Our care-equipment dealers ask for a folding wheelchair ramp that a helper can keep in a car and lay over a doorstep. We expect to sell 2,000 a year, as a middle-priced product.

1. Bridge steps of 100 to 200 mm at a slope of 1 in 6 or gentler, and steps of up to 300 mm at no more than 14 degrees.
2. Carry 250 kg in all, even if it comes on one axle for a moment. Sag no more than 1/100 of the span, and show no lasting bend after one and a half times that load.
3. Take chairs up to 600 mm across the tyres, and lie in an 800 mm doorway, measured over everything that sticks out.
4. Keep a straying wheel on the ramp with an edge at least 20 mm high, except over the last 160 mm at each end.
5. Let small castors roll on and off: no upstand over 8 mm at either end.
6. Weigh no more than 10 kg, and be carried by one person.
7. Fold to 1,600 x 420 x 130 mm or less, not counting soft parts that tuck in. Opening or folding it must take no more than 40 N of hand force.
8. Lie loose, with nothing fixed to the building, and not slide or rock as the chair crosses. Some doors leave only 60 mm of landing to rest on.
9. Work outdoors in rain and in summer heat up to 40 °C, and give grip when wet.
10. Let a dealer replace what wears at the fold and where the ramp touches the ground, with hand tools.

The maker builds light metal care equipment. Dies and moulds for small sections and small pieces are affordable at this volume, but no mould as large as the ramp. Assembly is by hand at benches.

---

**What the step and the chair demand**

1. **Length.** The ramp should stand on a definite line near each end, its toe. My upper toe sits 10.5 mm lower in the leaf than the lower one, so a 300 mm step at 14° needs (300 + 10) / sin 14° = 1,280 mm between toes. I take 1,424 mm, in an overall length of 1,450 mm. That reaches 224 mm at 1:6 and 334 mm at 14°.

2. **Load.** Each half carries 125 kg, or 1,226 N, and with all of it at mid-span the moment is 1,226 × 1.424 / 4 = 436 N m.

**Which way to fold**

3. **Fold along the length.** Folding across the middle gives a shorter pack, but puts the hinge at the greatest moment. At 250 kg that is 2,452 × 1.424 / 4 = 873 N m, or 44 kN across a hinge 20 mm deep. Folded lengthwise, each leaf is its own beam and the hinge carries almost nothing. The pack stays 1,450 mm long, which the brief allows.

4. **Unequal leaves.** The fold lies 12 mm off centre, so the leaves are 359.5 and 335.5 mm wide. The narrow leaf's curb lands inside the other's; with equal leaves the curbs would meet.

5. **A fabric hinge.** A pinned metal hinge would put knuckles in the running surface. I use polyester webbing, 38 x 1 mm, sewn on two PVC keders. Their 4 mm beads slide in 4.6 mm grooves, so the whole hinge pulls out when worn.

**A stiff leaf within 10 kg**

6. **Sandwich, not plate.** A plain aluminium plate that meets the sag limit at 250 kg is about 13.7 mm thick, and the ramp would weigh 37 kg. Hollow planks with 1.5 mm faces have 8.2 kg in the faces alone. Skins of 0.76 mm (deck) and 0.46 mm (bottom) in 5052-H32 weigh under 3 kg together, on 20 mm of rigid PVC foam at 100 kg/m³. The deck is thicker because the tyres press on it.

7. **The curb is part of the beam.** The side rail is one 6061-T6 extrusion: a jaw over the panel's edge with a hollow curb on top. The narrow leaf's second moment is about 95,500 mm⁴, and would be about 56,000 without the curb. Bending sag is 1,226 × 1,424³ / (48 × 70,000 × 95,500) = 11 mm. Without the curb it would be 19 mm. The curb's crown sees 436,000 × 31.6 / 95,500 = 144 MPa, against 240.

8. **Where the rail lets go.** The jaws' bond ends at x = 492 mm, because the end pieces plug in beyond. There, 1.21 mm 6061 doublers inside both skins take over the load. The skins' bonded edges are slit from the field, so that the jaw's end pulls on the doubler and not on the thin skin. Five 4 mm blind rivets near each end of the rail, through lower jaw, skin and doubler, back the glue. If the whole bond let go, they would have to carry the rail's thrust. Its 149 mm² lie 8 mm above the neutral axis and take 436,000 × 8 / 95,500 × 149 = 5.4 kN at mid-span, or 3.8 kN on average between the rivets. That is 0.75 kN on each, and such a rivet shears at about 0.85 kN. With one and a half times the load on an axle right over the innermost rivets, the moment there is 1.5 × 1,226 × 298 × 1,126 / 1,424 = 433,000 N mm. The bottom skin then sees about 3 × 70 = 210 MPa at the edges of the rivets' holes by the beam sum alone, above its yield of 160. With the axle over the tab rivets, 65 mm from the middle, the holes there see 3 × 649,000 × 16.9 / 95,500 = 345 MPa in the rail and about 315 in the skin. The lasting bend that all these leave has to be worked out, and the proof test must load both places.

**Ends that a castor can climb**

9. **Taper.** The deck falls at 11.5° from near x = 583 mm. It turns on a 100 mm radius, because a pressed skin tries to lift off the foam at a sharp crease.

10. **Wedge and lip.** A hollow 6063 wedge closes the panel at each end, and its solid nose carries an EPDM lip. The nose ends at the toe. Beyond it the lip is 13 mm of soft rubber, so a wheel on its tip has no stiff lever to rock the ramp. The lip is held by dovetails without glue, and can be changed.

11. **Corners and rims.** Glass-filled nylon pieces finish the borders. Corners lead the curb down; rims beside the fold rest on the wedge's nose and shut in hinge and lips.

**Grip and carrying**

12. **Surfaces.** The tread is 0.5 mm rubbered cloth, sunk between the borders. A helper pushing from the ground makes the ramp need friction of tan 14° = 0.25 at its feet. Rubber lips should provide it. If they slip, a stop behind each upper lip meets the step's face: an aluminium angle, 100 mm long and 3 mm thick, on two screws. At 14° the push is at most 2,452 × sin 14° × cos 14° = 576 N, or 288 N on each stop. That bends its leg with 288 × 22 / (100 × 3² / 6) = 42 MPa and pulls each screw with about 144 N. The stops hang 22 mm below the panel, no lower than the lips, so the folded ramp grows no thicker.

13. **Handles.** Each rail has a webbing handle on two rings, 78 mm either side of the middle. One handle has cuffs 30 mm longer, to reach round the folded ramp. Held together, the two keep it shut.

**Making 2,000 a year**

- Rails, channels, wedges and stops: extruded, sawn, drilled or milled, and anodised. Walls are even, 1.3 mm in rail and channel (1.7 mm in the crown), 1.6 mm in the wedges and 3 mm in the stops.
- Skins and doublers: laser-cut sheet. The deck gets two shallow rolled bends; the doublers stay flat, so one shape serves both ends.
- Core: routed foam board, with recesses for the doublers and holes for the rivets.
- Corners and rims: six small injection moulds, with 2.5 mm walls and 1° of draft.
- Lips, keders and curb caps: extruded and cut.
- Webbing and tread: laser-cut, which seals the edges. The tread is printed first.
- Bought: rings, blind rivets, washers, tapping screws and foam tape.
- Cost: not worked out yet; whether it suits a middle price needs quotes for dies, moulds and bench time.

**Assembly order**

1. Sew the handles and cuffs round their rings, with the tabs threaded on.
2. Tape and cap each curb; plug in its corners and screw them from below.
3. Bond bottom skin, doublers, core, wedges, deck skin and tread in a flat jig.
4. Glue on channel and rail, drill skin and doubler through the holes near the rail's ends, and rivet them. Slide on the lips, rivet the tabs under the rail, and screw on the stops.
5. Sew the hinge strip to its keders, slide it into one leaf, and slide the other leaf onto it.
6. Plug in and screw the four rims.

**Check against the brief**

1. Steps: met by the flat deck, 224 mm at 1:6 and 334 mm at 14°. A 100 mm step lies at about 4.5°. The taper onto the ground is 11.5° steeper, about 24° under a 300 mm step; if the buyer's limits cover it too, which is still to be asked, it must get flatter.
2. Load and sag:
   - 250 kg: the main sections have margin (144 MPa in the curb against 240); to be tested.
   - Sag: missed with everything on one axle, where I estimate up to 15.5 mm in the wheel's track against 14.2 mm allowed. With the chair on both axles I estimate up to 13.7 mm, still to be tested. The curb must grow taller until one axle stays within the limit too; how much has to be worked out, and costs weight and folded thickness.
   - One and a half times the load: to be tested. By the beam sum the curb sees 216 MPa against 240; what a wheel close beside it adds has to be worked out with the taller curb. I also estimate up to 340 MPa at points a few millimetres across in the deck doublers, above yield, and smaller overruns in the skins and wedges, besides the rivets' holes. They should settle at the first loading; a proof test must show it. The strain at such a point is about 340² / (70,000 × 240) = 0.7%, and half of it stays: 0.017 mm over a length of 5 mm. In a panel 20 mm deep, 220 mm from the toe, that leaves 0.017 / 20 × 220 / 2 = 0.1 mm of sag from each end.
3. Width: met, 664 mm between the curbs for tyres of 600, and 722 mm over the handles' loops for a doorway of 800.
4. Edge: met, 26 mm against 20, to within 140 mm of the tips against 160.
5. Upstand: met as drawn. Lip tips are 3.5 mm thick, and the hard borders stand about 6 mm above the ground at worst, against 8. Matching ends need a sole that suits both ground and landing, which lifts the borders to about 5 + 10 × tan 14° = 7.5 mm: to be checked.
6. Mass: to be weighed. The pieces and glue add up to about 9.5 kg. Foam of 150 kg/m³ would take it past 10 kg. The taller curb and the lower end's stops come on top, and only about 0.5 kg is left for them.
7. Folding: met, 1,450 x 391 x 115 mm with the steel rings swung outward, against 1,600 x 420 x 130. Lifting a leaf by its edge takes half its weight, about 24 N of the 40 allowed.
8. Staying put: to be tested on wet stone. It needs at least 50 mm of lap, so 60 mm of landing will do, but there the stops hang some 20 mm short of the step's face and only the lips' grip holds: the stops must sit within 60 mm of the tips. Beyond 100 mm, or 80 mm on slopes over 1:6, it can seesaw on the step's edge, so the stops under the upper end meet the step's face at 79 to 81 mm. Laid down too far on, the ramp stands on the bare metal of its stops with the upper lips at least 6 mm in the air, and can slide or seesaw under the chair; the instructions tell the helper to draw it back until the stops drop over the edge. That doesn't remove the hazard: the stops must give way upward when they stand on a landing.
9. Weather and wet grip: to be tested.
10. Wearing parts: met for hinge, lips and stops, with a screwdriver. The tread is bonded and stays.

Weak spots: the rail's ends pull hard on their glue, so it is a toughened epoxy, and the rivets keep the rail on if it fails. Should they give way too, the leaf should still hold 250 kg: without the rail its second moment is about 48,000 mm⁴, and the bottom skin sees 436,000 × 13 / 48,000 = 118 MPa, against a yield of 160. The 1 mm gap between core and wedge must be completely filled. The two ends differ, so the tread is to be printed STEP and GROUND at its ends, which isn't drawn yet. Reversed, the ramp can rock and has no stop at the step: both ends must get one shape that stands on its toe either way, with stops under each, tried with castors because the ground end gets steeper.

Open points, not yet in the model that follows:

- Holding up release: matching ends with stops under both, which reach the step on a 60 mm landing and give way on top of it, and the taller curb.

design.py (build123d, millimetres) builds the pieces and their assembly, and ends with product, the parts list, where each made piece names the folder of its shop programs. Its other words: bodies: what moves as one, the first standing still; joins: how the copies of a body hold; joints: a tree, each at 0 in the pose drawn; holds_by: the pair that keeps a setting, or hand, or load; stops: copies that meet at the end of a range; order: each copy with the way it comes from, and how far; show: about six seconds of the product at work; stands: false if it is held, hung or bolted down; flexes: a piece that bends as the hinge; carries: the load of its use; yearly: how many are made in a year; spec: the ratings, loads, sizes and flows of such a product.

FILE: design.py
"""Folding two-leaf wheelchair ramp for 250 kg: sandwich leaves on a fabric hinge, lying open at 1:6.

A leaf's pieces are drawn with x along the leaf from its middle, y inward from its outer edge and z up from the rail's underside.
"""
from math import atan, cos, degrees, radians, sin, tan

from build123d import *


# Ramp
LENGTH, WIDTH, GRADIENT = 1450, 695, 1 / 6
FOLD_Y = 12  # the fold lies off centre, so that the narrow leaf folds inside the wide leaf's curb
WIDE, NARROW = WIDTH / 2 + FOLD_Y, WIDTH / 2 - FOLD_Y
LOWER, UPPER = 1, -1
PLAY = 0.3
UPRIGHT = 60  # taller than any piece

DECK_T, BOTTOM_T, CORE_T, TREAD_T = 0.76, 0.46, 20, 0.5
WALL, EDGE_R = 1.3, 0.5  # of rail and channel
BOND, JAW_GLUE = 0.1, 0.15  # glue lines: under each skin, and between each skin and the jaws
BOTTOM_Z = WALL + JAW_GLUE
CORE_Z = BOTTOM_Z + BOTTOM_T + BOND
CORE_TOP = CORE_Z + CORE_T
DECK_Z = CORE_TOP + BOND
OUTER_EDGE, INNER_EDGE, NOTCH_R = 4, 12.5, 30  # skins and core end flush, inside rail and channel
TAPER, DECK_R = 11.5, 100  # the deck curves into each taper, so that the pressed skin doesn't lift off the foam

# Rails and channels
RAIL_X, CHANNEL_X, MITRE = 560, 575, 8  # half lengths; the rail's ends are mitred
INSET, BORDER = 2, 20  # web and flange tips from the leaf's edge
LEAD_IN = (2, 0.4)  # at the flange tips
BORDER_Z = DECK_Z + DECK_T + JAW_GLUE + WALL
FIELD = BORDER + PLAY
CURB_Z, CURB_FOOT, CURB_TOP, CURB_R = 50, (0.8, 15.5), (4, 14), 2.5
CAP_T, CAP_LEG, CAP_Z = 1, 7, 29
CAP_X = RAIL_X - 0.5  # in the sun the cap grows more than the rail, and needs room at its ends
TAPE_T, TAPE_MARGIN = 0.5, 2  # foam tape under the cap, short of its edges
HOLLOW_Z = 46.8  # inside the curb, whose crown is thicker than its walls

# Hinge: a strip of polyester webbing, sewn on two keders
STRIP_W, STRIP_T = 38, 1
BEAD_D, NECK, FLAG_T, SHOULDER_R = 4, 1.5, 0.8, 3
GROOVE_D, SLOT = BEAD_D + 2 * PLAY, NECK + 2 * PLAY
BEAD_Y, BEAD_Z, STRIP_Z = 8, BORDER_Z - WALL - GROOVE_D / 2, BORDER_Z + FLAG_T
FOLD_Z = STRIP_Z + 2 * STRIP_T  # the middle of the loop that the folded strip makes

# Stations toward each end
CREASE_X, LIP_X, TIP_X = 583, 675, LENGTH / 2
SLIT_X, SLANT_X, NOTCH_X, RUN_OUT_X, TONGUE_X, WEDGE_X, BOTTOM_X, STEP_X, HEEL_X, TOE_X = 445, 475, 492, 506, 520, 616, 644, 646, 686, 712
CURVE_X = CREASE_X - DECK_R * tan(radians(TAPER / 2))  # where the flat deck ends
CORE_X, DECK_X = WEDGE_X - 1, LIP_X - 2 * PLAY  # glue fills the gap between core and wedge

# Doublers inside both skins take over the load of rail and channel where their bond ends
DOUBLER_T, DOUBLER_R, DOUBLER_PLAY, SLIT_W = 1.21, 30, 0.5, 3
DOUBLER_Z = {LOWER: CORE_Z + DOUBLER_T / 2, UPPER: CORE_TOP - DOUBLER_T / 2}  # in the core's two faces
OUTER_Y, INNER_Y, BUTT_Y = 52, 35, 62  # how far they reach in from the leaf's edge: at the rail, at the channel, and at the wedge
OUTER_BACK = [(390, OUTER_EDGE), (460, OUTER_Y, DOUBLER_R)]  # a doubler's back is its edge toward the middle of the leaf
BOTTOM_BACK = [*OUTER_BACK, (CORE_X, BUTT_Y)]
DECK_BACK = [*OUTER_BACK, (520, OUTER_Y, DOUBLER_R), (568, FIELD)]  # it ends on the flat deck
INNER_BACK = [(410, INNER_EDGE), (455, INNER_Y, DOUBLER_R), (520, INNER_Y, DOUBLER_R), (550, FIELD)]

# Wedges and lips. From 4 to 14 degrees each end stands on its toe, and only the soft tip lies beyond it
WEDGE_T, CELLS, CELL, CELL_R, STEP_R = 1.6, 4, 14.5, 1.5, 10
BELLY_Z, NOSE_T = {LOWER: -6.5, UPPER: -7}, {LOWER: 3, UPPER: 4}  # the solid nose: its underside at the root, and its thickness at the toe
LEDGE_X, LEDGE_R = 673, 4  # the nose runs on under the rim
LIP_T, TIP_T, LIP_BEVEL, TOE_Z = 2.5, 3.5, 4, {LOWER: -8.5, UPPER: -19}
KEY_X, KEY_NECK, KEY_W, KEY_H, KEY_PLAY = (681, 692), 4, 7, 2.2, 0.15  # dovetails above and below
RIBS, RIB_START, RIB_PITCH, RIB_GAP = 4, 11, 7.5, 1.6  # grooves across the lower lips
STOP_W, STOP_FOOT, STOP_DROP, STOP_T = 100, 44, 22, 3  # an angle under the upper end, which hangs no lower than the lip
STOP_SCREW_X, STOP_SCREW_Y = BOTTOM_X - 22, 35  # into the wedge's first cell, either side of the stop's middle

# Corners and rims
SHELL, ROOT_R, DRAFT = 2.5, 0.8, 1
HARD_X, HOLLOW_X, DROOP_X, CORNER_R = 722, 713, 662, 1.5
CORNER_Z = {LOWER: -6, UPPER: 0}  # the upper ones lie flush with the rail's underside, so that the step's edge stays clear of them
FIN_X, FIN_FOOT, FIN_Y, FIN_LEAN = 590, {LOWER: 617, UPPER: 668}, (1.5, 16.5), 3
FIN_R, BLEND_R, BLEND_L = 10, 30, 18
PLUG_Z, BOSS_D, BOSS_H, PILOT_D, PILOT_H = 16, 7.5, 14.5, 2.9, 12.5
PEG_X, PEG_Y, PEG_Z, PEG_T = (635, 642), 32, CORE_Z + WEDGE_T + PLAY, 4

# Handles of 50 mm polyester webbing
WEB_W, WEB_T, PLY_GAP, TAB_X = 50, 1.5, 0.1, 78
WIRE, RING_W, RING_H, RING_R = 4, 58, 20, 5
RING_Y, RING_Z, LOOP_R = -9.5, -12, 1.5 * WEB_T
TAB_DOWN, TAB_UP, TAB_R, TAB_END = 42, 52, 3, 22
GRIP_W, GRIP_R, GRIP_ANGLE, GRIP_LAP, GRIP_DROP = 17, 105, 38, 25, 39
CUFF = {WIDE: 8, NARROW: 38}  # the right handle is longer, and reaches round the folded ramp to the left one

# Blind rivets 4 x 10 (tabs) and 4 x 8 (rail ends), and tapping screws 3.5 x 13, all from below
RIVET_D, HEAD_D, HEAD_RIM, HEAD_H, BULB_D, MANDREL_D = 4, 8.4, 0.59, 1.7, 5.8, 2.45
SCREW_D, SCREW_L, PAN_D, PAN_H = 3.5, 13, 6.6, 2.9
HOLE_D, HOLE_Y, RELIEF_D = 4.1, 12, 9.5  # the panel is relieved round the tab rivets, so that they are upset on the rail
WASHER = (4.3, 12, 1)  # ISO 7093 M4
PLUG_SCREWS, TAB_RIVET_PITCH = (530, 549), 26
END_RIVETS = range(414, 471, 14)  # near each end of the rail, through lower jaw, skin and doubler
SCREWS = [s * x for s in (-1, 1) for x in PLUG_SCREWS]
TAB_RIVETS = [s * TAB_X + k * TAB_RIVET_PITCH / 2 for s in (-1, 1) for k in (-1, 1)]
RAIL_RIVETS = [s * x for s in (-1, 1) for x in END_RIVETS]
RAIL_HOLES = sorted(SCREWS + TAB_RIVETS + RAIL_RIVETS)


def taper(x, z=CORE_TOP):
    """Height on the taper of what lies at z along the flat deck."""
    return z - (x - CREASE_X) * tan(radians(TAPER))


def sole(end, x):
    """Height of the lip's sole from the toe on, where it lies flat on the ground or the landing at 1:6."""
    return TOE_Z[end] + end * (x - TOE_X) * GRADIENT


def height(line, x):
    (x0, z0, *_), (x1, z1, *_) = next(pair for pair in zip(line, line[1:]) if x <= pair[1][0])
    return z0 + (z1 - z0) * (x - x0) / (x1 - x0)


def lip_top(end):
    return [(LIP_X, taper(LIP_X) + LIP_T), (TOE_X, TOE_Z[end] + NOSE_T[end] + 2 * LIP_T), (TIP_X, sole(end, TIP_X) + TIP_T)]


def wedge_top(end):
    return [(WEDGE_X, taper(WEDGE_X)), (LIP_X, taper(LIP_X)), (TOE_X, height(lip_top(end), TOE_X) - LIP_T)]


def wedge_underside(end):
    return [(WEDGE_X, CORE_Z), (STEP_X, CORE_Z), (LIP_X, BELLY_Z[end]), (TOE_X, TOE_Z[end] + LIP_T)]


def border_line(end):
    """The top of a corner or rim."""
    return [(TONGUE_X, BORDER_Z), (CREASE_X, BORDER_Z), (LIP_X, taper(LIP_X, BORDER_Z), BLEND_R), (HARD_X, sole(end, HARD_X) + LIP_T + SHELL)]


def border_underside(end, root):
    """The underside of a corner or rim; it ends short of the tip and above the sole, so that rubber alone bears."""
    x, z = (DROOP_X, CORNER_Z[end]) if root == RAIL_X else (LEDGE_X, 0)  # a rim slides in over its ledge
    return [(TONGUE_X, WALL), (root + 2 * PLAY, WALL), (root + 3 * PLAY, z), (x, z), (HARD_X, sole(end, HARD_X) + LIP_T)]


def ledge_slope(end):
    (x0, z0), (x1, z1) = border_underside(end, CHANNEL_X)[-2:]
    return degrees(atan((z0 - z1) / (x1 - x0)))


def fin_line(end):
    """The curb's run-out on a corner."""
    foot, top = FIN_FOOT[end], border_line(end)
    return [(TONGUE_X, CURB_Z), (FIN_X, CURB_Z, FIN_R), (foot, height(top, foot), BLEND_R), (foot + BLEND_L, height(top, foot + BLEND_L) - EDGE_R)]


def level(z, to=TIP_X):
    return [(TONGUE_X, z), (to, z)]


def shifted(line, dx, dz):
    return [(x + dx, z + dz, *radius) for x, z, *radius in line]


def curb(inset):
    """The curb's outline, so far inside the cap's surface."""
    z, r = CURB_Z - inset, max(CURB_R - inset, EDGE_R)
    return [(CURB_FOOT[0] + inset, BORDER_Z), (CURB_FOOT[1] - inset, BORDER_Z), (CURB_TOP[1] - inset, z, r), (CURB_TOP[0] + inset, z, r)]


def flange_tip(z, inward):
    """The tip of a jaw's flange whose outer face lies at z, from that face round to the lead-in."""
    return [(BORDER, z, 0.4), (BORDER, z + inward * (WALL - LEAD_IN[1]), 0.4), (BORDER - LEAD_IN[0], z + inward * WALL)]


def box(a, b, z0, z1):
    return [(a, z0), (b, z0), (b, z1), (a, z1)]


def drafted(a, b, lean=DRAFT, lean_b=None):
    """An upright strip, from a to b at z = 0, that narrows as it rises (or widens, with a negative lean)."""
    ka, kb = (tan(radians(angle)) * UPRIGHT for angle in (lean, lean_b or lean))
    return [(a - ka, -UPRIGHT), (b + kb, -UPRIGHT), (b - kb, UPRIGHT), (a + ka, UPRIGHT)]


def outline(points):
    """A polygon; a corner's third number is its radius."""
    with BuildSketch() as shape:
        Polygon(*((p[0], p[1]) for p in points), align=None)
        for x, y, radius in (p for p in points if len(p) == 3):
            fillet(shape.vertices().sort_by_distance((x, y))[0], radius)
    return shape.sketch


def feature(under, over, along, *across, radius=0, rounded=1):
    """A moulded block or pocket: between two lines in side view, within one outline along the leaf and others across it.

    The long edges of its top (or of its floor, with rounded = -1) get the radius.
    """
    with BuildPart() as block:
        with BuildSketch(Plane.XZ):
            add(outline(under + over[::-1]))
            add(outline(along), mode=Mode.INTERSECT)
        extrude(amount=WIDTH, both=True)
        with BuildSketch(Plane.YZ):
            add([outline(points) for points in across])
        extrude(amount=LENGTH, mode=Mode.INTERSECT)
        if radius:
            faces = block.faces().filter_by(lambda face: rounded * face.normal_at().Z > 0.5)
            fillet(faces.edges().filter_by(Axis.Y, reverse=True), radius)
    return block.part


def from_below(ceiling, along, *across):
    """Pockets that the core forms."""
    return feature(level(-UPRIGHT), ceiling, along, *across, radius=ROOT_R)


def from_above(floor, along, *across):
    """Pockets that the cavity forms."""
    return feature(floor, level(UPRIGHT), along, *across, radius=ROOT_R, rounded=-1)


def folded(start, heading, steps, thickness):
    """Section of a folded strip. Steps along its middle: a length, or (angle to the left, inside radius)."""
    with BuildSketch() as section:
        with BuildLine():
            at, way = Vector(start), Vector(1, 0).rotate(Axis.Z, heading)
            for step in steps:
                edge = JernArc(at, way, step[1] + thickness / 2, step[0]) if isinstance(step, tuple) else Line(at, at + way * step)
                at, way = edge @ 1, edge % 1
        trace(line_width=thickness)
    return section.sketch


def hand(end, leaf):
    """Which way that end lies along the leaf; the narrow leaf is turned round."""
    return end if leaf == WIDE else -end


def handed(part, end, leaf):
    return part if hand(end, leaf) > 0 else mirror(part, Plane.YZ)


def run_out(edge):
    """The notch in the core and the doublers."""
    return [(NOTCH_X, edge), (RUN_OUT_X, FIELD, NOTCH_R)]


def slit(edge):
    """The notch in a skin: the tab that is bonded in the jaw is slit from the field, so that the jaw's end pulls on the doubler alone.

    In the rail, the tab's end is slanted, and hands that load over gradually.
    """
    side = FIELD - SLIT_W
    tab_end = [(NOTCH_X, edge, EDGE_R), (SLANT_X, side)] if edge == OUTER_EDGE else [(NOTCH_X, edge), (NOTCH_X, side)]
    return [*tab_end, (SLIT_X, side, SLIT_W / 2), (SLIT_X, FIELD, SLIT_W / 2)]


def panel_outline(leaf, reach, notch):
    """Full width inside rail and channel, notched from near their ends on for the corners and rims and their plugs."""
    half = [*notch(OUTER_EDGE), (reach, FIELD), (reach, leaf - FIELD), *((x, leaf - y, *radius) for x, y, *radius in notch(INNER_EDGE)[::-1])]
    return outline(half + [(-x, *rest) for x, *rest in half[::-1]])


def tread_outline(leaf, reach):
    return outline(box(-reach, reach, FIELD, leaf - FIELD))


def deck_section(thickness):
    with BuildSketch() as section:
        with BuildLine():
            FilletPolyline((-DECK_X, taper(DECK_X, DECK_Z)), (-CREASE_X, DECK_Z), (CREASE_X, DECK_Z), (DECK_X, taper(DECK_X, DECK_Z)), radius=DECK_R)
            offset(amount=thickness, side=Side.LEFT)
        make_face()
    return section.sketch


def deck_layer(section, plan):
    with BuildPart() as layer:
        with BuildSketch(Plane.XZ):
            add(section)
        extrude(amount=WIDTH, dir=(0, 1, 0))
        with BuildSketch():
            add(plan)
        extrude(amount=CURB_Z, mode=Mode.INTERSECT)
    return layer.part


def make_deck_skin(leaf):  # it is bent down over both tapers
    return deck_layer(deck_section(DECK_T), panel_outline(leaf, TIP_X, slit))


def make_tread(leaf):  # its fine ribs are the weave itself, and aren't drawn
    """The running surface: rubbered non-slip cloth, sunk between the borders and the lips."""
    return deck_layer(deck_section(DECK_T + TREAD_T) - deck_section(DECK_T), tread_outline(leaf, TIP_X))


def stop_holes(leaf):
    """Where the stop's screws go into that leaf's upper end."""
    return [(hand(UPPER, leaf) * STOP_SCREW_X, leaf / 2 + s * STOP_SCREW_Y) for s in (-1, 1)]


def panel_layer(leaf, reach, notch, z, thickness, *holes):  # each hole is x, y and diameter
    with BuildPart() as layer:
        with BuildSketch(Plane.XY.offset(z)):
            add(panel_outline(leaf, reach, notch))
            with Locations(*((x, HOLE_Y) for x in TAB_RIVETS)):
                Circle(RELIEF_D / 2, mode=Mode.SUBTRACT)
            for x, y, d in holes:
                with Locations((x, y)):
                    Circle(d / 2, mode=Mode.SUBTRACT)
        extrude(amount=thickness)
    return layer.part


def make_bottom_skin(leaf):
    holes = [(x, HOLE_Y) for x in RAIL_RIVETS] + stop_holes(leaf)
    return panel_layer(leaf, BOTTOM_X, slit, BOTTOM_Z, BOTTOM_T, *((x, y, HOLE_D) for x, y in holes))


def doubler_outline(back):
    (_, edge), (reach, y) = back[0], back[-1]
    square_end = [(reach, FIELD)] if y > FIELD else []
    return outline([*run_out(edge), *square_end, *back[::-1]])


def make_doubler(back):  # flat, so that one shape serves both ends
    with BuildPart() as doubler:
        with BuildSketch() as plan:
            add(doubler_outline(back))
            tips = plan.vertices().group_by(Axis.X)
            fillet(tips[0] + tips[-1], ROOT_R)
            if back is BOTTOM_BACK:
                with Locations(*((x, HOLE_Y) for x in END_RIVETS)):
                    Circle(HOLE_D / 2, mode=Mode.SUBTRACT)
        extrude(amount=DOUBLER_T / 2, both=True)
    return doubler.part


def doubler_places(leaf, face):
    """The doublers in the core's lower or upper face: two at the rail, then two at the channel."""
    edges = ((BOTTOM_BACK if face == LOWER else DECK_BACK, Pos()), (INNER_BACK, Pos(0, leaf) * FLIP))
    return [(back, Pos(0, 0, DOUBLER_Z[face]) * edge * Rot(0, turn, 0)) for back, edge in edges for turn in (0, 180)]


def make_core(leaf):
    with BuildPart() as core:
        add(panel_layer(leaf, CORE_X, run_out, CORE_Z, CORE_T, *((x, HOLE_Y, RELIEF_D) for x in RAIL_RIVETS)))
        chamfer(core.edges().group_by(Axis.Z)[-1].filter_by(lambda edge: abs(edge.center().X) > CORE_X - PLAY), CORE_X - CREASE_X, CORE_TOP - taper(CORE_X),
                reference=core.faces().sort_by(Axis.Z)[-1])
        fillet(core.edges().group_by(Axis.Z)[-1].filter_by(lambda edge: abs(edge.center().X) > CURVE_X), DECK_R)
        for back, place in doubler_places(leaf, LOWER) + doubler_places(leaf, UPPER):
            with BuildSketch(place):
                add(doubler_outline(back))
                offset(amount=DOUBLER_PLAY, kind=Kind.INTERSECTION)
            extrude(amount=DOUBLER_T / 2 + BOND, both=True, mode=Mode.SUBTRACT)
    return core.part


def make_rail():
    """A channel over the panel's outer edge, with the hollow curb on it."""
    web = INSET + WALL
    jaw = [(INSET, 0, EDGE_R), *flange_tip(0, 1), (web, WALL, EDGE_R), (web, BORDER_Z - WALL, EDGE_R), *flange_tip(BORDER_Z, -1)[::-1]]
    with BuildPart() as rail:
        with BuildSketch(Plane.YZ):
            outer_foot, inner_foot, *top = curb(CAP_T + TAPE_T)
            add(outline([*jaw, (*inner_foot, WALL), *top, outer_foot, (INSET, BORDER_Z - WALL)]))
            add(outline([(y, min(z, HOLLOW_Z), EDGE_R) for y, z, *_ in curb(CAP_T + TAPE_T + WALL)]), mode=Mode.SUBTRACT)
        extrude(amount=TIP_X, both=True)
        with BuildSketch(Plane.XZ):
            add(outline(drafted(-RAIL_X, RAIL_X, -MITRE)))
        extrude(amount=BORDER, both=True, mode=Mode.INTERSECT)
        with BuildSketch():
            with Locations(*((x, HOLE_Y) for x in RAIL_HOLES)):
                Circle(HOLE_D / 2)
        extrude(amount=WALL, mode=Mode.SUBTRACT)
    return rail.part


def curb_layer(inset, thickness, margin=0):
    """A layer over the curb's outer face and top, with a short inner leg; it ends a margin short of the cap's edges."""
    with BuildPart() as layer:
        with BuildSketch(Plane.YZ):
            add(outline(curb(inset)))
            add([outline(curb(inset + thickness)), outline(box(sum(CURB_TOP) / 2, BORDER, 0, CURB_Z - CAP_LEG + margin)), outline(box(0, BORDER, 0, CAP_Z + margin))], mode=Mode.SUBTRACT)
        extrude(amount=TIP_X, both=True)
        with BuildSketch(Plane.XZ):
            add(outline(drafted(margin - CAP_X, CAP_X - margin, -MITRE)))
        extrude(amount=BORDER, both=True, mode=Mode.INTERSECT)
    return layer.part


def make_curb_cap():
    """A bumper over the curb's top and outer face."""
    return curb_layer(0, CAP_T)


def make_cap_tape():
    """Double-sided foam tape, laid over the curb. It holds the cap, and shears as the cap grows and shrinks."""
    return curb_layer(CAP_T, TAPE_T, TAPE_MARGIN)


def make_channel():
    """It closes the panel's inner edge and holds one keder of the hinge, in a groove that is open at both ends; y runs from the fold."""
    web, boss = INSET + WALL, GROOVE_D / 2 + WALL
    inside = [(web, WALL, EDGE_R), (web, BEAD_Z - boss, EDGE_R), (BEAD_Y + boss, BEAD_Z - boss, boss - EDGE_R), (BEAD_Y + boss, BORDER_Z - WALL, 0.4)]
    with BuildPart() as channel:
        with BuildSketch(Plane.YZ) as section:
            add(outline([(INSET, BORDER_Z, SHOULDER_R), (INSET, 0, EDGE_R), *flange_tip(0, 1), *inside, *flange_tip(BORDER_Z, -1)[::-1]]))
            with Locations((BEAD_Y, BEAD_Z)):
                Rectangle(SLOT, GROOVE_D, align=(Align.CENTER, Align.MIN), mode=Mode.SUBTRACT)
                Circle(GROOVE_D / 2, mode=Mode.SUBTRACT)
            fillet(section.vertices().filter_by(lambda v: abs(v.X - BEAD_Y) < SLOT / 2 + BOND and v.Y > BEAD_Z), EDGE_R)
        extrude(amount=CHANNEL_X, both=True)
        with BuildSketch():
            with Locations(*((x, HOLE_Y) for x in SCREWS)):
                Circle(HOLE_D / 2)
        extrude(amount=WALL, mode=Mode.SUBTRACT)
    return channel.part

def make_hinge_strip():
    """It bends freely between the keders; y runs from the fold."""
    with BuildPart() as strip:
        with BuildSketch(Plane.XY.offset(STRIP_Z)):
            Rectangle(2 * CHANNEL_X, STRIP_W)
        extrude(amount=STRIP_T)
    return strip.part


def make_keder():
    """Its bead lies in the channel's groove, and the strip is sewn on its flag; y runs from the fold."""
    inner, outer = BEAD_Y - NECK / 2, BEAD_Y + NECK / 2
    with BuildPart() as keder:
        with BuildSketch(Plane.YZ):
            add(outline([(inner, BEAD_Z), (outer, BEAD_Z), (outer, BORDER_Z, EDGE_R), (STRIP_W / 2, BORDER_Z), (STRIP_W / 2, STRIP_Z), (inner, STRIP_Z, NECK)]))
            with Locations((BEAD_Y, BEAD_Z)):
                Circle(BEAD_D / 2)
        extrude(amount=CHANNEL_X, both=True)
    return keder.part


def dovetails(end, play):
    """The keys that hold a lip on its wedge's nose."""
    neck, wide, deep = KEY_NECK / 2 + play, KEY_W / 2 + play, KEY_H + play
    with BuildSketch() as keys:
        for line, x, turn in zip((wedge_top(end), wedge_underside(end)), KEY_X, (180, 0)):
            with Locations(Pos(x, height(line, x)) * Rot(0, 0, turn + degrees(atan(height(line, x + 1) - height(line, x))))):
                add(outline([(-neck, -1), (neck, -1), (neck, 0), (wide, deep), (-wide, deep), (-neck, 0)]))
    return keys.sketch


def by_dovetail(vertex):
    return any(abs(vertex.X - x) < KEY_W / 2 + 1 for x in KEY_X) and (vertex.X > HEEL_X + PLAY or vertex.Y > max(BELLY_Z.values()) + WEDGE_T)


def wedge_stock(end, leaf):
    """A hollow extrusion that ends the taper between the skins; its nose carries the lip."""
    top, under = wedge_top(end), wedge_underside(end)
    cells = [(WEDGE_X + k * CELL + WEDGE_T, WEDGE_X + (k + 1) * CELL) for k in range(CELLS)]
    with BuildPart() as wedge:
        with BuildSketch(Plane.XZ.offset(-FIELD)) as section:
            add(outline([(x, z, STEP_R if WEDGE_X < x < TOE_X else ROOT_R) for x, z in under] + [(*top[2], ROOT_R), top[1], (*top[0], ROOT_R)]))
            add(dovetails(end, KEY_PLAY), mode=Mode.SUBTRACT)
            fillet(section.vertices().filter_by(by_dovetail), EDGE_R)
            for a, b in cells:
                add(outline([*((x, height(under, x) + WEDGE_T, CELL_R) for x in (a, b)), *((x, height(top, x) - WEDGE_T, CELL_R) for x in (b, a))]), mode=Mode.SUBTRACT)
        extrude(amount=leaf - FIELD - OUTER_EDGE, dir=(0, 1, 0))
    return wedge.part


def make_wedge(end, leaf):
    """Its inner end is milled back to a ledge, on which the rim lies."""
    ledge = Plane(Pos(LEDGE_X, leaf - FIELD) * Rot(0, ledge_slope(end), 0))
    with BuildPart() as wedge:
        add(wedge_stock(end, leaf))
        if end == UPPER:  # pilot holes for the stop's screws
            with BuildSketch():
                with Locations(*((STOP_SCREW_X, leaf / 2 + s * STOP_SCREW_Y) for s in (-1, 1))):
                    Circle(PILOT_D / 2)
            extrude(amount=CORE_Z + 2 * WEDGE_T, mode=Mode.SUBTRACT)
        with BuildSketch(ledge):
            add(outline(box(0, UPRIGHT, 0, BORDER)))
        extrude(amount=UPRIGHT, mode=Mode.SUBTRACT)
        with BuildSketch(ledge):
            add(outline([(-2 * UPRIGHT, 0), (LEDGE_R, 0, LEDGE_R), (LEDGE_R, BORDER), (-2 * UPRIGHT, BORDER)]))
        extrude(amount=UPRIGHT, both=True, mode=Mode.SUBTRACT)
    return handed(wedge.part, end, leaf)

def make_lip(end, leaf):
    """A rubber sleeve that fills out the wedge's nose. It slides into both dovetails, and corner and rim shut it in."""
    top, under = lip_top(end), wedge_underside(end)
    root, toe, heel = Vector(top[0]), Vector(top[1]), height(under, HEEL_X)
    outside = [(HEEL_X, heel), (HEEL_X + LIP_T, height(under, HEEL_X + LIP_T) - LIP_T), (TOE_X, TOE_Z[end]), (TIP_X, sole(end, TIP_X), TIP_T / 3), (*top[2], TIP_T / 3), top[1],
               (LIP_X + LIP_BEVEL, height(top, LIP_X + LIP_BEVEL)), (LIP_X, taper(LIP_X, DECK_Z + DECK_T + TREAD_T))]  # it starts flush with the tread
    with BuildPart() as lip:
        with BuildSketch(Plane.XZ.offset(-FIELD)) as section:
            add(outline([*outside, wedge_top(end)[1], (*wedge_top(end)[2], ROOT_R), (*under[-1], ROOT_R)]))
            add(dovetails(end, 0))
            fillet(section.vertices().filter_by(lambda v: by_dovetail(v) and height(under, v.X) - PLAY < v.Y < height(wedge_top(end), v.X) + PLAY), EDGE_R)
            if end == LOWER:
                with Locations(*(root + (toe - root).normalized() * (RIB_START + k * RIB_PITCH) for k in range(RIBS))):
                    Circle(RIB_GAP / 2, mode=Mode.SUBTRACT)
        extrude(amount=leaf - 2 * FIELD, dir=(0, 1, 0))
    return handed(lip.part, end, leaf)


def border_piece(end, root, mitre, edge, plug_z, *more):
    """A border from the end of rail or channel down to the tip, with a hollow plug that takes two screws."""
    face, top = root + PLAY, border_line(end)
    with BuildPart() as piece:
        add(feature(border_underside(end, root), top, drafted(face, HARD_X, mitre, DRAFT), drafted(edge, BORDER), radius=CORNER_R))
        add(feature(level(WALL), level(plug_z), drafted(TONGUE_X, face + SHELL, DRAFT, -mitre), drafted(OUTER_EDGE, BORDER)))  # plug
        add(more)
        add(from_below(shifted(top, 0, -SHELL), drafted(face + SHELL + EDGE_R, HOLLOW_X, mitre, DRAFT), drafted(edge + SHELL, BORDER - SHELL)), mode=Mode.SUBTRACT)
        add(from_above(level(WALL + SHELL), drafted(TONGUE_X + SHELL, face, -DRAFT, -mitre), drafted(OUTER_EDGE + SHELL, BORDER - SHELL, -DRAFT)), mode=Mode.SUBTRACT)
        with Locations(*((x, HOLE_Y, WALL) for x in PLUG_SCREWS)):
            for d, high, draft, mode in ((BOSS_D, BOSS_H, DRAFT, Mode.ADD), (PILOT_D, PILOT_H, DRAFT / 2, Mode.SUBTRACT)):
                Cone(d / 2, d / 2 - high * tan(radians(draft)), high, align=(Align.CENTER, Align.CENTER, Align.MIN), mode=mode)
    return piece.part


def make_rim(end):  # one shape serves both leaves
    """The border beside the fold, borne by the channel and the wedge's ledge. It shuts the channel's groove: with a pair of rims unscrewed, the hinge strip and the lips slide out."""
    return border_piece(end, CHANNEL_X, DRAFT, OUTER_EDGE, PLUG_Z)


def under_peg():
    """The window through which the core forms the peg's underside."""
    return feature(level(-UPRIGHT), level(PEG_Z), drafted(PEG_X[0] - 1, PEG_X[1] + 1, 3), drafted(BORDER - 2 * SHELL, PEG_Y + 1, 3))


def make_corner(end, leaf):  # the upper ones run on beside the lip to its tip, as the lower ones do
    """It leads the curb down to the tip. Its plug is screwed into the rail, and its peg lies in a cell of the wedge."""
    fin, face, hollow = fin_line(end), RAIL_X + PLAY, drafted(FIN_Y[0] + SHELL, FIN_Y[1] - SHELL, FIN_LEAN)
    fin_base = [*level(WALL, FIN_FOOT[end]), (fin[-1][0], fin[-1][1] - SHELL)]
    peg = [(BORDER - 1, PEG_Z), (PEG_Y, PEG_Z), (PEG_Y, PEG_Z + PEG_T / 2), (PEG_Y - PEG_T, PEG_Z + PEG_T), (BORDER - 1, PEG_Z + PEG_T)]
    with BuildPart() as corner:
        add(border_piece(end, RAIL_X, MITRE, 0, BORDER_Z - WALL - PLAY, feature(fin_base, fin, drafted(face, TIP_X, MITRE), drafted(*FIN_Y, FIN_LEAN), radius=CURB_R)))
        add(feature(level(PEG_Z), level(UPRIGHT), drafted(*PEG_X), peg))
        add(feature(level(-UPRIGHT, fin[-1][0]), shifted(fin, -SHELL / 2, -SHELL), drafted(face + SHELL + EDGE_R, FIN_FOOT[end], MITRE, DRAFT), hollow, radius=ROOT_R), mode=Mode.SUBTRACT)
        add(under_peg(), mode=Mode.SUBTRACT)
    return handed(corner.part, end, leaf)


def make_stop():
    """An angle that meets the step's face before the ramp laps too far; x runs from its own face toward the tip."""
    with BuildPart() as stop:
        with BuildSketch(Plane.XZ):
            add(outline([(0, 0), (-STOP_FOOT, 0), (-STOP_FOOT, -STOP_T, EDGE_R), (-STOP_T, -STOP_T, EDGE_R), (-STOP_T, -STOP_DROP, EDGE_R), (0, -STOP_DROP, EDGE_R)]))
        extrude(amount=STOP_W / 2, both=True)
        with Locations((STOP_SCREW_X - BOTTOM_X, 0)), GridLocations(0, 2 * STOP_SCREW_Y, 1, 2):
            Hole(HOLE_D / 2)
    return stop.part


def tab_steps():
    """Out from under the rail, down, round the ring and back."""
    down, up, loop, bend = radians(TAB_DOWN), radians(TAB_UP), LOOP_R + WEB_T / 2, TAB_R + WEB_T / 2
    fall = (-WEB_T / 2 - RING_Z - loop * cos(down) - bend * (1 - cos(down))) / sin(down)
    rise = (-1.5 * WEB_T - PLY_GAP - RING_Z + loop * cos(up) - bend * (1 - cos(up))) / sin(up)
    upper = TAB_END - RING_Y + (loop - bend) * sin(down) - fall * cos(down)
    lower = TAB_END - RING_Y - (loop + bend) * sin(up) - rise * cos(up)
    return [upper, (TAB_DOWN, TAB_R), fall, (180 + TAB_UP - TAB_DOWN, LOOP_R), rise, (-TAB_UP, TAB_R), lower]


def make_tab():
    """50 mm webbing, doubled round a ring."""
    with BuildPart() as tab:
        with BuildSketch(Plane.YZ):
            add(folded((TAB_END, -WEB_T / 2), 180, tab_steps(), WEB_T))
        extrude(amount=WEB_W / 2, both=True)
        with Locations((0, HOLE_Y)), GridLocations(TAB_RIVET_PITCH, 0, 2, 1):
            Hole(HOLE_D / 2)
    return tab.part


def make_ring():
    """A welded webbing ring, hanging from its upper bar."""
    x, z = RING_W / 2, -RING_H
    with BuildPart() as ring:
        with BuildLine():
            FilletPolyline((x, 0, 0), (x, 0, z), (-x, 0, z), (-x, 0, 0), radius=RING_R, close=True)
        with BuildSketch(Plane.YZ):
            Circle(WIRE / 2)
        sweep()
    return ring.part


def grip_bend(radius):
    """Where the grip's curve ends, at that radius from its centre; z runs from the cuffs' shoulders."""
    return radius * sin(radians(GRIP_ANGLE)), GRIP_R - GRIP_DROP - radius * cos(radians(GRIP_ANGLE))


def gusset():
    """One ply of a cuff below its shoulders, narrowing onto the grip; x runs from the ring's middle."""
    return [(WEB_W / 2, 0), *((x - TAB_X, z) for x, z in map(grip_bend, (GRIP_R + GRIP_W / 2, GRIP_R - GRIP_W / 2))), (-WEB_W / 2, 0)]


def make_cuff(leaf):
    """It is folded over a ring's lower bar, and both plies are stitched through the grip's end."""
    with BuildPart() as cuff:
        with BuildSketch(Plane.YZ):
            add(folded((LOOP_R + WEB_T / 2, -2 * UPRIGHT), 90, [2 * UPRIGHT, (180, LOOP_R), 2 * UPRIGHT], WEB_T))
        extrude(amount=WEB_W / 2, both=True)
        with BuildSketch(Plane.XZ):
            add(outline([*shifted(gusset(), 0, -CUFF[leaf]), (-WEB_W / 2, WEB_W), (WEB_W / 2, WEB_W)]))
        extrude(amount=WEB_W, both=True, mode=Mode.INTERSECT)
    return cuff.part


def make_handle():  # gripped together, the two handles keep the folded ramp shut
    """The grip: straight webbing, folded in three along its length, in the curve in which it hangs."""
    x, z = grip_bend(GRIP_R)
    with BuildPart() as handle:
        with BuildLine(Plane.XZ):
            arc = ThreePointArc((-x, z), (0, -GRIP_DROP), (x, z))
            Line(arc @ 0, arc @ 0 - (arc % 0) * GRIP_LAP)
            Line(arc @ 1, arc @ 1 + (arc % 1) * GRIP_LAP)
        with BuildSketch(Plane.YZ):
            with Locations((0, -GRIP_DROP)):
                RectangleRounded(2 * LOOP_R, GRIP_W, WEB_T)
        sweep()
    return handle.part


def make_rivet(grip):
    """A blind rivet as set, with its head above z = 0."""
    bore, back = MANDREL_D / 2, -grip
    with BuildPart() as body:
        with BuildSketch(Plane.XZ):
            with BuildLine():
                Polyline((HEAD_D / 2, HEAD_RIM), (HEAD_D / 2, 0), (RIVET_D / 2, 0), (RIVET_D / 2, back))
                Spline((RIVET_D / 2, back), (BULB_D / 2, back - 0.4 * RIVET_D), (0.54 * RIVET_D, back - RIVET_D), tangents=((1, 0), (-0.2, -1)))  # swollen by the mandrel
                Polyline((0.54 * RIVET_D, back - RIVET_D), (bore, back - RIVET_D), (bore, HEAD_H))
                ThreePointArc((bore, HEAD_H), (0.32 * HEAD_D, HEAD_RIM + 0.72 * (HEAD_H - HEAD_RIM)), (HEAD_D / 2, HEAD_RIM))
            make_face()
        revolve(axis=Axis.Z)
    return body.part


def make_mandrel(grip):
    """What stays in the rivet when its mandrel breaks off."""
    top, tail = 0.3 * HEAD_H, -grip - RIVET_D
    with BuildPart() as mandrel:
        with Locations((0, 0, (top + tail) / 2)):
            Cylinder(MANDREL_D / 2, top - tail)
        with Locations((0, 0, tail - 0.2 * RIVET_D)):
            Cylinder(0.46 * RIVET_D, 0.4 * RIVET_D)
        fillet(mandrel.edges().group_by(Axis.Z)[0], 0.25 * RIVET_D)
    return mandrel.part


def make_washer():
    with BuildPart() as washer:
        Cylinder(WASHER[1] / 2, WASHER[2], align=(Align.CENTER, Align.CENTER, Align.MIN))
        Hole(WASHER[0] / 2)
    return washer.part


def make_screw():
    with BuildPart() as screw:
        with BuildSketch(Plane.XZ):
            add(outline([(0, -SCREW_L), (0.1 * SCREW_D, -SCREW_L), (SCREW_D / 2, 0.8 * SCREW_D - SCREW_L), (SCREW_D / 2, 0), (PAN_D / 2, 0), (PAN_D / 2, PAN_H, PAN_H / 2), (0, PAN_H)]))
        revolve(axis=Axis.Z)
        with BuildSketch(Plane.XY.offset(PAN_H)):
            for angle in (0, 90):
                Rectangle(SCREW_D, SCREW_D / 4, rotation=angle)
        extrude(amount=-PAN_H / 2, mode=Mode.SUBTRACT)
    return screw.part


# The lower soles lie on the ground; the landing carries the upper ones
SLOPE = atan(GRADIENT)
RAMP = Pos(0, 0, TOE_X * sin(SLOPE) - TOE_Z[LOWER] * cos(SLOPE)) * Rot(0, degrees(SLOPE), 0)
LEAVES = {WIDE: RAMP * Pos(0, -WIDTH / 2), NARROW: RAMP * Pos(0, WIDTH / 2) * Rot(0, 0, 180)}
TAB_Z = -2 * WEB_T - PLY_GAP - WASHER[2]
CUFFS = [Pos(s * TAB_X, RING_Y, RING_Z - RING_H) * Rot(0, 0, 90 - 90 * s) for s in (-1, 1)]
RIVETS = [at * Pos(x, HOLE_Y, TAB_Z) for at in LEAVES.values() for x in TAB_RIVETS]
FLIP = Rot(180, 0, 0)

if __name__ == "__main__":
    rail, channel, cap, tape, keder, stop, tab, ring, handle = make_rail(), make_channel(), make_curb_cap(), make_cap_tape(), make_keder(), make_stop(), make_tab(), make_ring(), make_handle()
    upper_rim, lower_rim, short_cuff, long_cuff = make_rim(UPPER), make_rim(LOWER), make_cuff(WIDE), make_cuff(NARROW)
    washer, rivet, mandrel, screw = make_washer(), make_rivet(WALL - TAB_Z), make_mandrel(WALL - TAB_Z), make_screw()
    rail_rivet, rail_mandrel = make_rivet(CORE_Z + DOUBLER_T), make_mandrel(CORE_Z + DOUBLER_T)
    near, far = LEAVES.values()
    assembly = Compound(children=[
        near * make_deck_skin(WIDE),  # Wide deck skin-1
        far * make_deck_skin(NARROW),  # Narrow deck skin-1
        near * make_tread(WIDE),  # Wide tread-1
        far * make_tread(NARROW),  # Narrow tread-1
        near * make_bottom_skin(WIDE),  # Wide bottom skin-1
        far * make_bottom_skin(NARROW),  # Narrow bottom skin-1
        near * make_core(WIDE),  # Wide core-1
        far * make_core(NARROW),  # Narrow core-1
        *[at * place * make_doubler(back) for leaf, at in LEAVES.items() for back, place in doubler_places(leaf, LOWER)[:2]],  # Bottom doubler
        *[at * place * make_doubler(back) for leaf, at in LEAVES.items() for back, place in doubler_places(leaf, UPPER)[:2]],  # Deck doubler
        *[at * place * make_doubler(back) for leaf, at in LEAVES.items() for face in (LOWER, UPPER) for back, place in doubler_places(leaf, face)[2:]],  # Inner doubler
        near * make_wedge(UPPER, WIDE),  # Wide upper wedge-1
        near * make_wedge(LOWER, WIDE),  # Wide lower wedge-1
        far * make_wedge(UPPER, NARROW),  # Narrow upper wedge-1
        far * make_wedge(LOWER, NARROW),  # Narrow lower wedge-1
        near * make_corner(UPPER, WIDE),  # Left upper corner-1
        near * make_corner(LOWER, WIDE),  # Left lower corner-1
        far * make_corner(UPPER, NARROW),  # Right upper corner-1
        far * make_corner(LOWER, NARROW),  # Right lower corner-1
        near * make_lip(UPPER, WIDE),  # Wide upper lip-1
        near * make_lip(LOWER, WIDE),  # Wide lower lip-1
        far * make_lip(UPPER, NARROW),  # Narrow upper lip-1
        far * make_lip(LOWER, NARROW),  # Narrow lower lip-1
        *[RAMP * Pos(0, FOLD_Y + y) * Rot(0, 0, 180) * upper_rim for y in (0, 2 * HOLE_Y)],  # Upper rim
        *[RAMP * Pos(0, FOLD_Y - y) * lower_rim for y in (2 * HOLE_Y, 0)],  # Lower rim
        *[at * rail for at in (near, far)],  # Side rail
        *[at * tape for at in (near, far)],  # Cap tape
        *[at * cap for at in (near, far)],  # Curb cap
        *[at * Pos(0, leaf) * Rot(0, 0, 180) * channel for leaf, at in LEAVES.items()],  # Hinge channel
        RAMP * Pos(0, FOLD_Y) * make_hinge_strip(),  # Hinge strip-1
        *[at * Pos(0, leaf) * Rot(0, 0, 180) * keder for leaf, at in LEAVES.items()],  # Hinge keder
        *[at * Pos(hand(UPPER, leaf) * BOTTOM_X, leaf / 2, BOTTOM_Z) * Rot(0, 0, 90 - 90 * hand(UPPER, leaf)) * stop for leaf, at in LEAVES.items()],  # Step stop
        *[at * Pos(x, 0) * tab for at in (near, far) for x in (-TAB_X, TAB_X)],  # Anchor tab
        *[at * Pos(x, RING_Y, RING_Z) * ring for at in (near, far) for x in (-TAB_X, TAB_X)],  # Handle ring
        *[near * place * short_cuff for place in CUFFS],  # Short cuff
        *[far * place * long_cuff for place in CUFFS],  # Long cuff
        *[at * Pos(0, RING_Y, RING_Z - RING_H - CUFF[leaf]) * handle for leaf, at in LEAVES.items()],  # Handle
        *[place * washer for place in RIVETS],  # Washer
        *[place * FLIP * rivet for place in RIVETS],  # Tab rivet
        *[place * FLIP * mandrel for place in RIVETS],  # Tab mandrel
        *[at * Pos(x, HOLE_Y) * FLIP * rail_rivet for at in (near, far) for x in RAIL_RIVETS],  # Rail rivet
        *[at * Pos(x, HOLE_Y) * FLIP * rail_mandrel for at in (near, far) for x in RAIL_RIVETS],  # Rail mandrel
        *[at * Pos(x, HOLE_Y) * FLIP * screw for at in (near, far) for x in SCREWS],  # Corner screw
        *[at * Pos(x, leaf - HOLE_Y) * FLIP * screw for leaf, at in LEAVES.items() for x in SCREWS],  # Rim screw
        *[at * Pos(x, y, BOTTOM_Z - STOP_T) * FLIP * screw for leaf, at in LEAVES.items() for x, y in stop_holes(leaf)],  # Stop screw
    ])


def point(x, y, z):
    return list((RAMP * Pos(x, y, z)).position)


def way(x, y, z):
    return list(Vector(x, y, z).rotate(Axis.Y, degrees(SLOPE)))


def copies(name, each, n):
    """The copies of that piece on leaf n."""
    return [f"{name}-{(n - 1) * each + k + 1}" for k in range(each)]


def made(name, material, finish):
    return {name: {"folder": name.lower().replace(" ", "_"), "material": material, "finish": finish}}


BLACK = "#232325"
FOLD = 180 - degrees(atan((CURB_Z + DECK_Z + DECK_T + TREAD_T - 2 * FOLD_Z) / (NARROW - CURB_TOP[1] + CURB_R)))  # the narrow leaf's curb meets the wide deck
RIVET = "blind rivet 4 x 10, dome, aluminium, grip 5 to 6.5"
SHORT_RIVET = "blind rivet 4 x 8, dome, aluminium, grip 3 to 5"

pieces = {
    **made("Side rail", "aluminium 6061-T6", f"{BLACK} anodised"),
    **made("Hinge channel", "aluminium 6063-T6", f"{BLACK} anodised"),
    **made("Curb cap", "PVC", "#f8cf32 plastic"),
    **made("Hinge keder", "PVC", "black plastic"),
    **made("Step stop", "aluminium 6063-T6", f"{BLACK} anodised"),
    "Cap tape": {"bought": f"double-sided acrylic foam tape 30 x {TAPE_T}, off the roll", "material": "foam", "finish": "black foam", "grams": 13},
    "Handle ring": {"bought": "rectangular ring for 50 mm webbing, 4 mm wire, butt welded", "material": "stainless steel 304", "finish": "stainless steel", "grams": 15},
    "Washer": {"bought": "large or penny washer ISO7093 M4, 12 x 1, zinc steel", "material": "mild steel", "finish": "zinc steel", "grams": 0.77},
    "Tab rivet": {"bought": RIVET, "material": "aluminium AlMg3.5", "finish": "aluminium", "grams": 0.38, "set": True},
    "Tab mandrel": {"bought": RIVET, "material": "mild steel", "finish": "zinc steel", "grams": 0.43},
    "Rail rivet": {"bought": SHORT_RIVET, "material": "aluminium AlMg3.5", "finish": "aluminium", "grams": 0.34, "set": True},
    "Rail mandrel": {"bought": SHORT_RIVET, "material": "mild steel", "finish": "zinc steel", "grams": 0.35},
    **{name: {"bought": f"TAPPING {SCREW_D}x{SCREW_L}", "finish": "stainless steel"} for name in ("Corner screw", "Rim screw", "Stop screw")},
}

for name in ("Hinge strip", "Anchor tab", "Short cuff", "Long cuff", "Handle"):
    pieces |= made(name, "fabric", "black fabric")

bodies, joins, joints, leaves, closing = {}, [], [], [], []
ABOVE, BELOW = ({"from": way(0, 0, s), "travel": 60} for s in (1, -1))
for n, size, side, cuff, out in ((1, "Wide", "Left", "Short", -1), (2, "Narrow", "Right", "Long", 1)):
    deck, tread, bottom, core = (f"{size} {name}-1" for name in ("deck skin", "tread", "bottom skin", "core"))
    rail, tape, cap, channel, keder, handle, stop, *rims = (f"{name}-{n}" for name in ("Side rail", "Cap tape", "Curb cap", "Hinge channel", "Hinge keder", "Handle", "Step stop", "Upper rim", "Lower rim"))
    wedges, corners, lips = ([f"{first} {end} {name}-1" for end in ("upper", "lower")] for first, name in ((size, "wedge"), (side, "corner"), (size, "lip")))
    stop_screws, tabs, rings = (copies(name, 2, n) for name in ("Stop screw", "Anchor tab", "Handle ring"))
    rail_rivets, rail_mandrels = (copies(name, len(RAIL_RIVETS), n) for name in ("Rail rivet", "Rail mandrel"))
    washers, rivets, mandrels, corner_screws, rim_screws = (copies(name, 4, n) for name in ("Washer", "Tab rivet", "Tab mandrel", "Corner screw", "Rim screw"))
    cuffs, inner = copies(f"{cuff} cuff", 2, 1), copies("Inner doubler", 4, n)
    doublers = {bottom: copies("Bottom doubler", 2, n) + inner[:2], deck: copies("Deck doubler", 2, n) + inner[2:]}
    for names, material, finish in (([deck], "aluminium 5052-H32", "aluminium"), ([tread], "fabric", "#6c6c6f fabric"), ([bottom], "aluminium 5052-H32", f"{BLACK} paint"),
                                    ([core], "foam", "beige foam"), (doublers[bottom] + doublers[deck], "aluminium 6061-T6", "aluminium"), (wedges, "aluminium 6063-T6", f"{BLACK} anodised"),
                                    (corners + rims, "PA6-GF30", f"{BLACK} plastic"), (lips, "rubber EPDM", "black rubber")):
        for name in names:
            pieces |= made(name.rpartition("-")[0], material, finish)
    bodies[f"{size.lower()} leaf"] = [deck, tread, bottom, core, *doublers[bottom], *doublers[deck], rail, tape, cap, channel, keder, *wedges, *corners, *rims, *lips, stop, *stop_screws, *tabs, *washers, *rivets, *mandrels, *rail_rivets, *rail_mandrels, *corner_screws, *rim_screws]
    bodies[f"{side.lower()} handle"] = [handle, *cuffs, *rings]
    joins += [[skin, other, "glue"] for skin in (deck, bottom) for other in (core, rail, channel, *wedges)]
    joins += [[doubler, other, "glue"] for skin in doublers for doubler in doublers[skin] for other in (skin, core)]
    joins += [[tread, deck, "glue"], [tape, rail, "glue"], [cap, tape, "glue"]]
    joins += [["Hinge strip-1", keder, "sew"], *([end, handle, "sew"] for end in cuffs)]  # the cuffs' seams shut the rings in
    joins += [[*pair, "linked"] for pair in zip(rings, cuffs)]
    joins += [[rivet, tabs[k // 2], "stake"] for k, rivet in enumerate(rivets)]  # blind riveted: the head clamps washer and tab, the upset end lies on the rail's flange
    joins += [[rivet, rail, "stake"] for rivet in rail_rivets]  # the head clamps the rail's lower jaw, the upset end lies on the doubler
    joins += [[*unit, "crimp"] for unit in zip(rivets + rail_rivets, mandrels + rail_mandrels)]  # setting closes the rivet on its mandrel's stub
    joints.append({"name": f"{side.lower()} handle", "type": "hinge", "on": f"{size.lower()} leaf", "moves": f"{side.lower()} handle",
                   "at": point(0, out * (WIDTH / 2 - RING_Y), RING_Z), "axis": way(out, 0, 0), "slack": True})
    leaves += [
        {"group": f"{side} handle", "steps": [{"put": [handle]}, {"put": cuffs, **ABOVE}, *({"put": put, "in_place": "threaded"} for put in (rings, tabs))]},  # threaded, then stitched
        {"group": f"{side} rail", "steps": [{"put": [rail]}, {"put": [tape], **ABOVE}, {"put": [cap], **ABOVE}, *({"put": [corner], "from": way(end, 0, 0), "travel": 60} for corner, end in zip(corners, (UPPER, LOWER))),
                                            {"put": corner_screws, **BELOW}]},
        {"group": f"{size} leaf", "steps": [{"put": [bottom]}, *({"put": put, **ABOVE} for put in (doublers[bottom], [core, *wedges], doublers[deck], [deck], [tread])),
                                            {"put": [channel], "from": way(0, -out, 0), "travel": 40}, {"put": [f"@{side} rail"], "from": way(0, out, 0), "travel": 70}, {"put": rail_rivets + rail_mandrels, **BELOW},
                                            {"put": lips, "from": way(0, -out, 0), "travel": WIDE}, *({"put": put, **BELOW} for put in ([f"@{side} handle"], washers, rivets + mandrels, [stop], stop_screws))]},
    ]
    closing += [*({"put": [rim], "from": way(end, 0, 0), "travel": TIP_X - TONGUE_X} for rim, end in zip(rims, (UPPER, LOWER))), {"put": rim_screws, **BELOW}]
ALONG = {"from": way(1, 0, 0), "travel": LENGTH}

product = {
    "name": "Folding wheelchair ramp",
    "yearly": 2000,
    "pieces": pieces,
    "bodies": bodies,
    "joins": joins,
    # The strip bends in a small loop, not about one line; at 0 the ground carries the leaf, and lifted it sags 9 degrees more until the channels meet
    "joints": [{"name": "fold", "type": "hinge", "on": "wide leaf", "moves": "narrow leaf", "at": point(0, FOLD_Y, FOLD_Z), "axis": way(1, 0, 0),
                "range": [0, FOLD], "flexes": "Hinge strip-1", "holds_by": "hand"}, *joints],
    "stops": [{"joint": "fold", "at": FOLD, "between": ["Curb cap-2", "Wide tread-1"]}],
    "order": [*leaves, {"group": "Hinge", "steps": [{"put": ["Hinge strip-1"]}, {"put": ["Hinge keder-1", "Hinge keder-2"], **BELOW}]},
              {"put": ["@Wide leaf"]}, {"put": ["@Hinge"], **ALONG}, {"put": ["@Narrow leaf"], **ALONG}, *closing],
    "show": [{"move": {"fold": FOLD}, "seconds": 2}, {"move": {"left handle": 125, "right handle": 130}, "seconds": 1},
             {"move": {"left handle": 0, "right handle": 0}, "seconds": 1}, {"move": {"fold": 0}, "seconds": 2}],
    # 250 kg: each leaf carries half as one bonded beam of skins, core, rail and channel
    "carries": [{"on": ["Wide tread-1", "Narrow tread-1"], "newtons": 2450}],
    "spec": {"grams": 9500, "loads": [{"on": "Handle ring-2", "newtons": 125, "way": way(0, 0, -1), "at": point(TAB_X, RING_Y - WIDTH / 2, RING_Z - RING_H)}]},  # half of a hand's 250 N
    "stands": False,  # its upper end lies loose on a landing, lapping 50 to 80 mm, where the stops meet the step's face
}
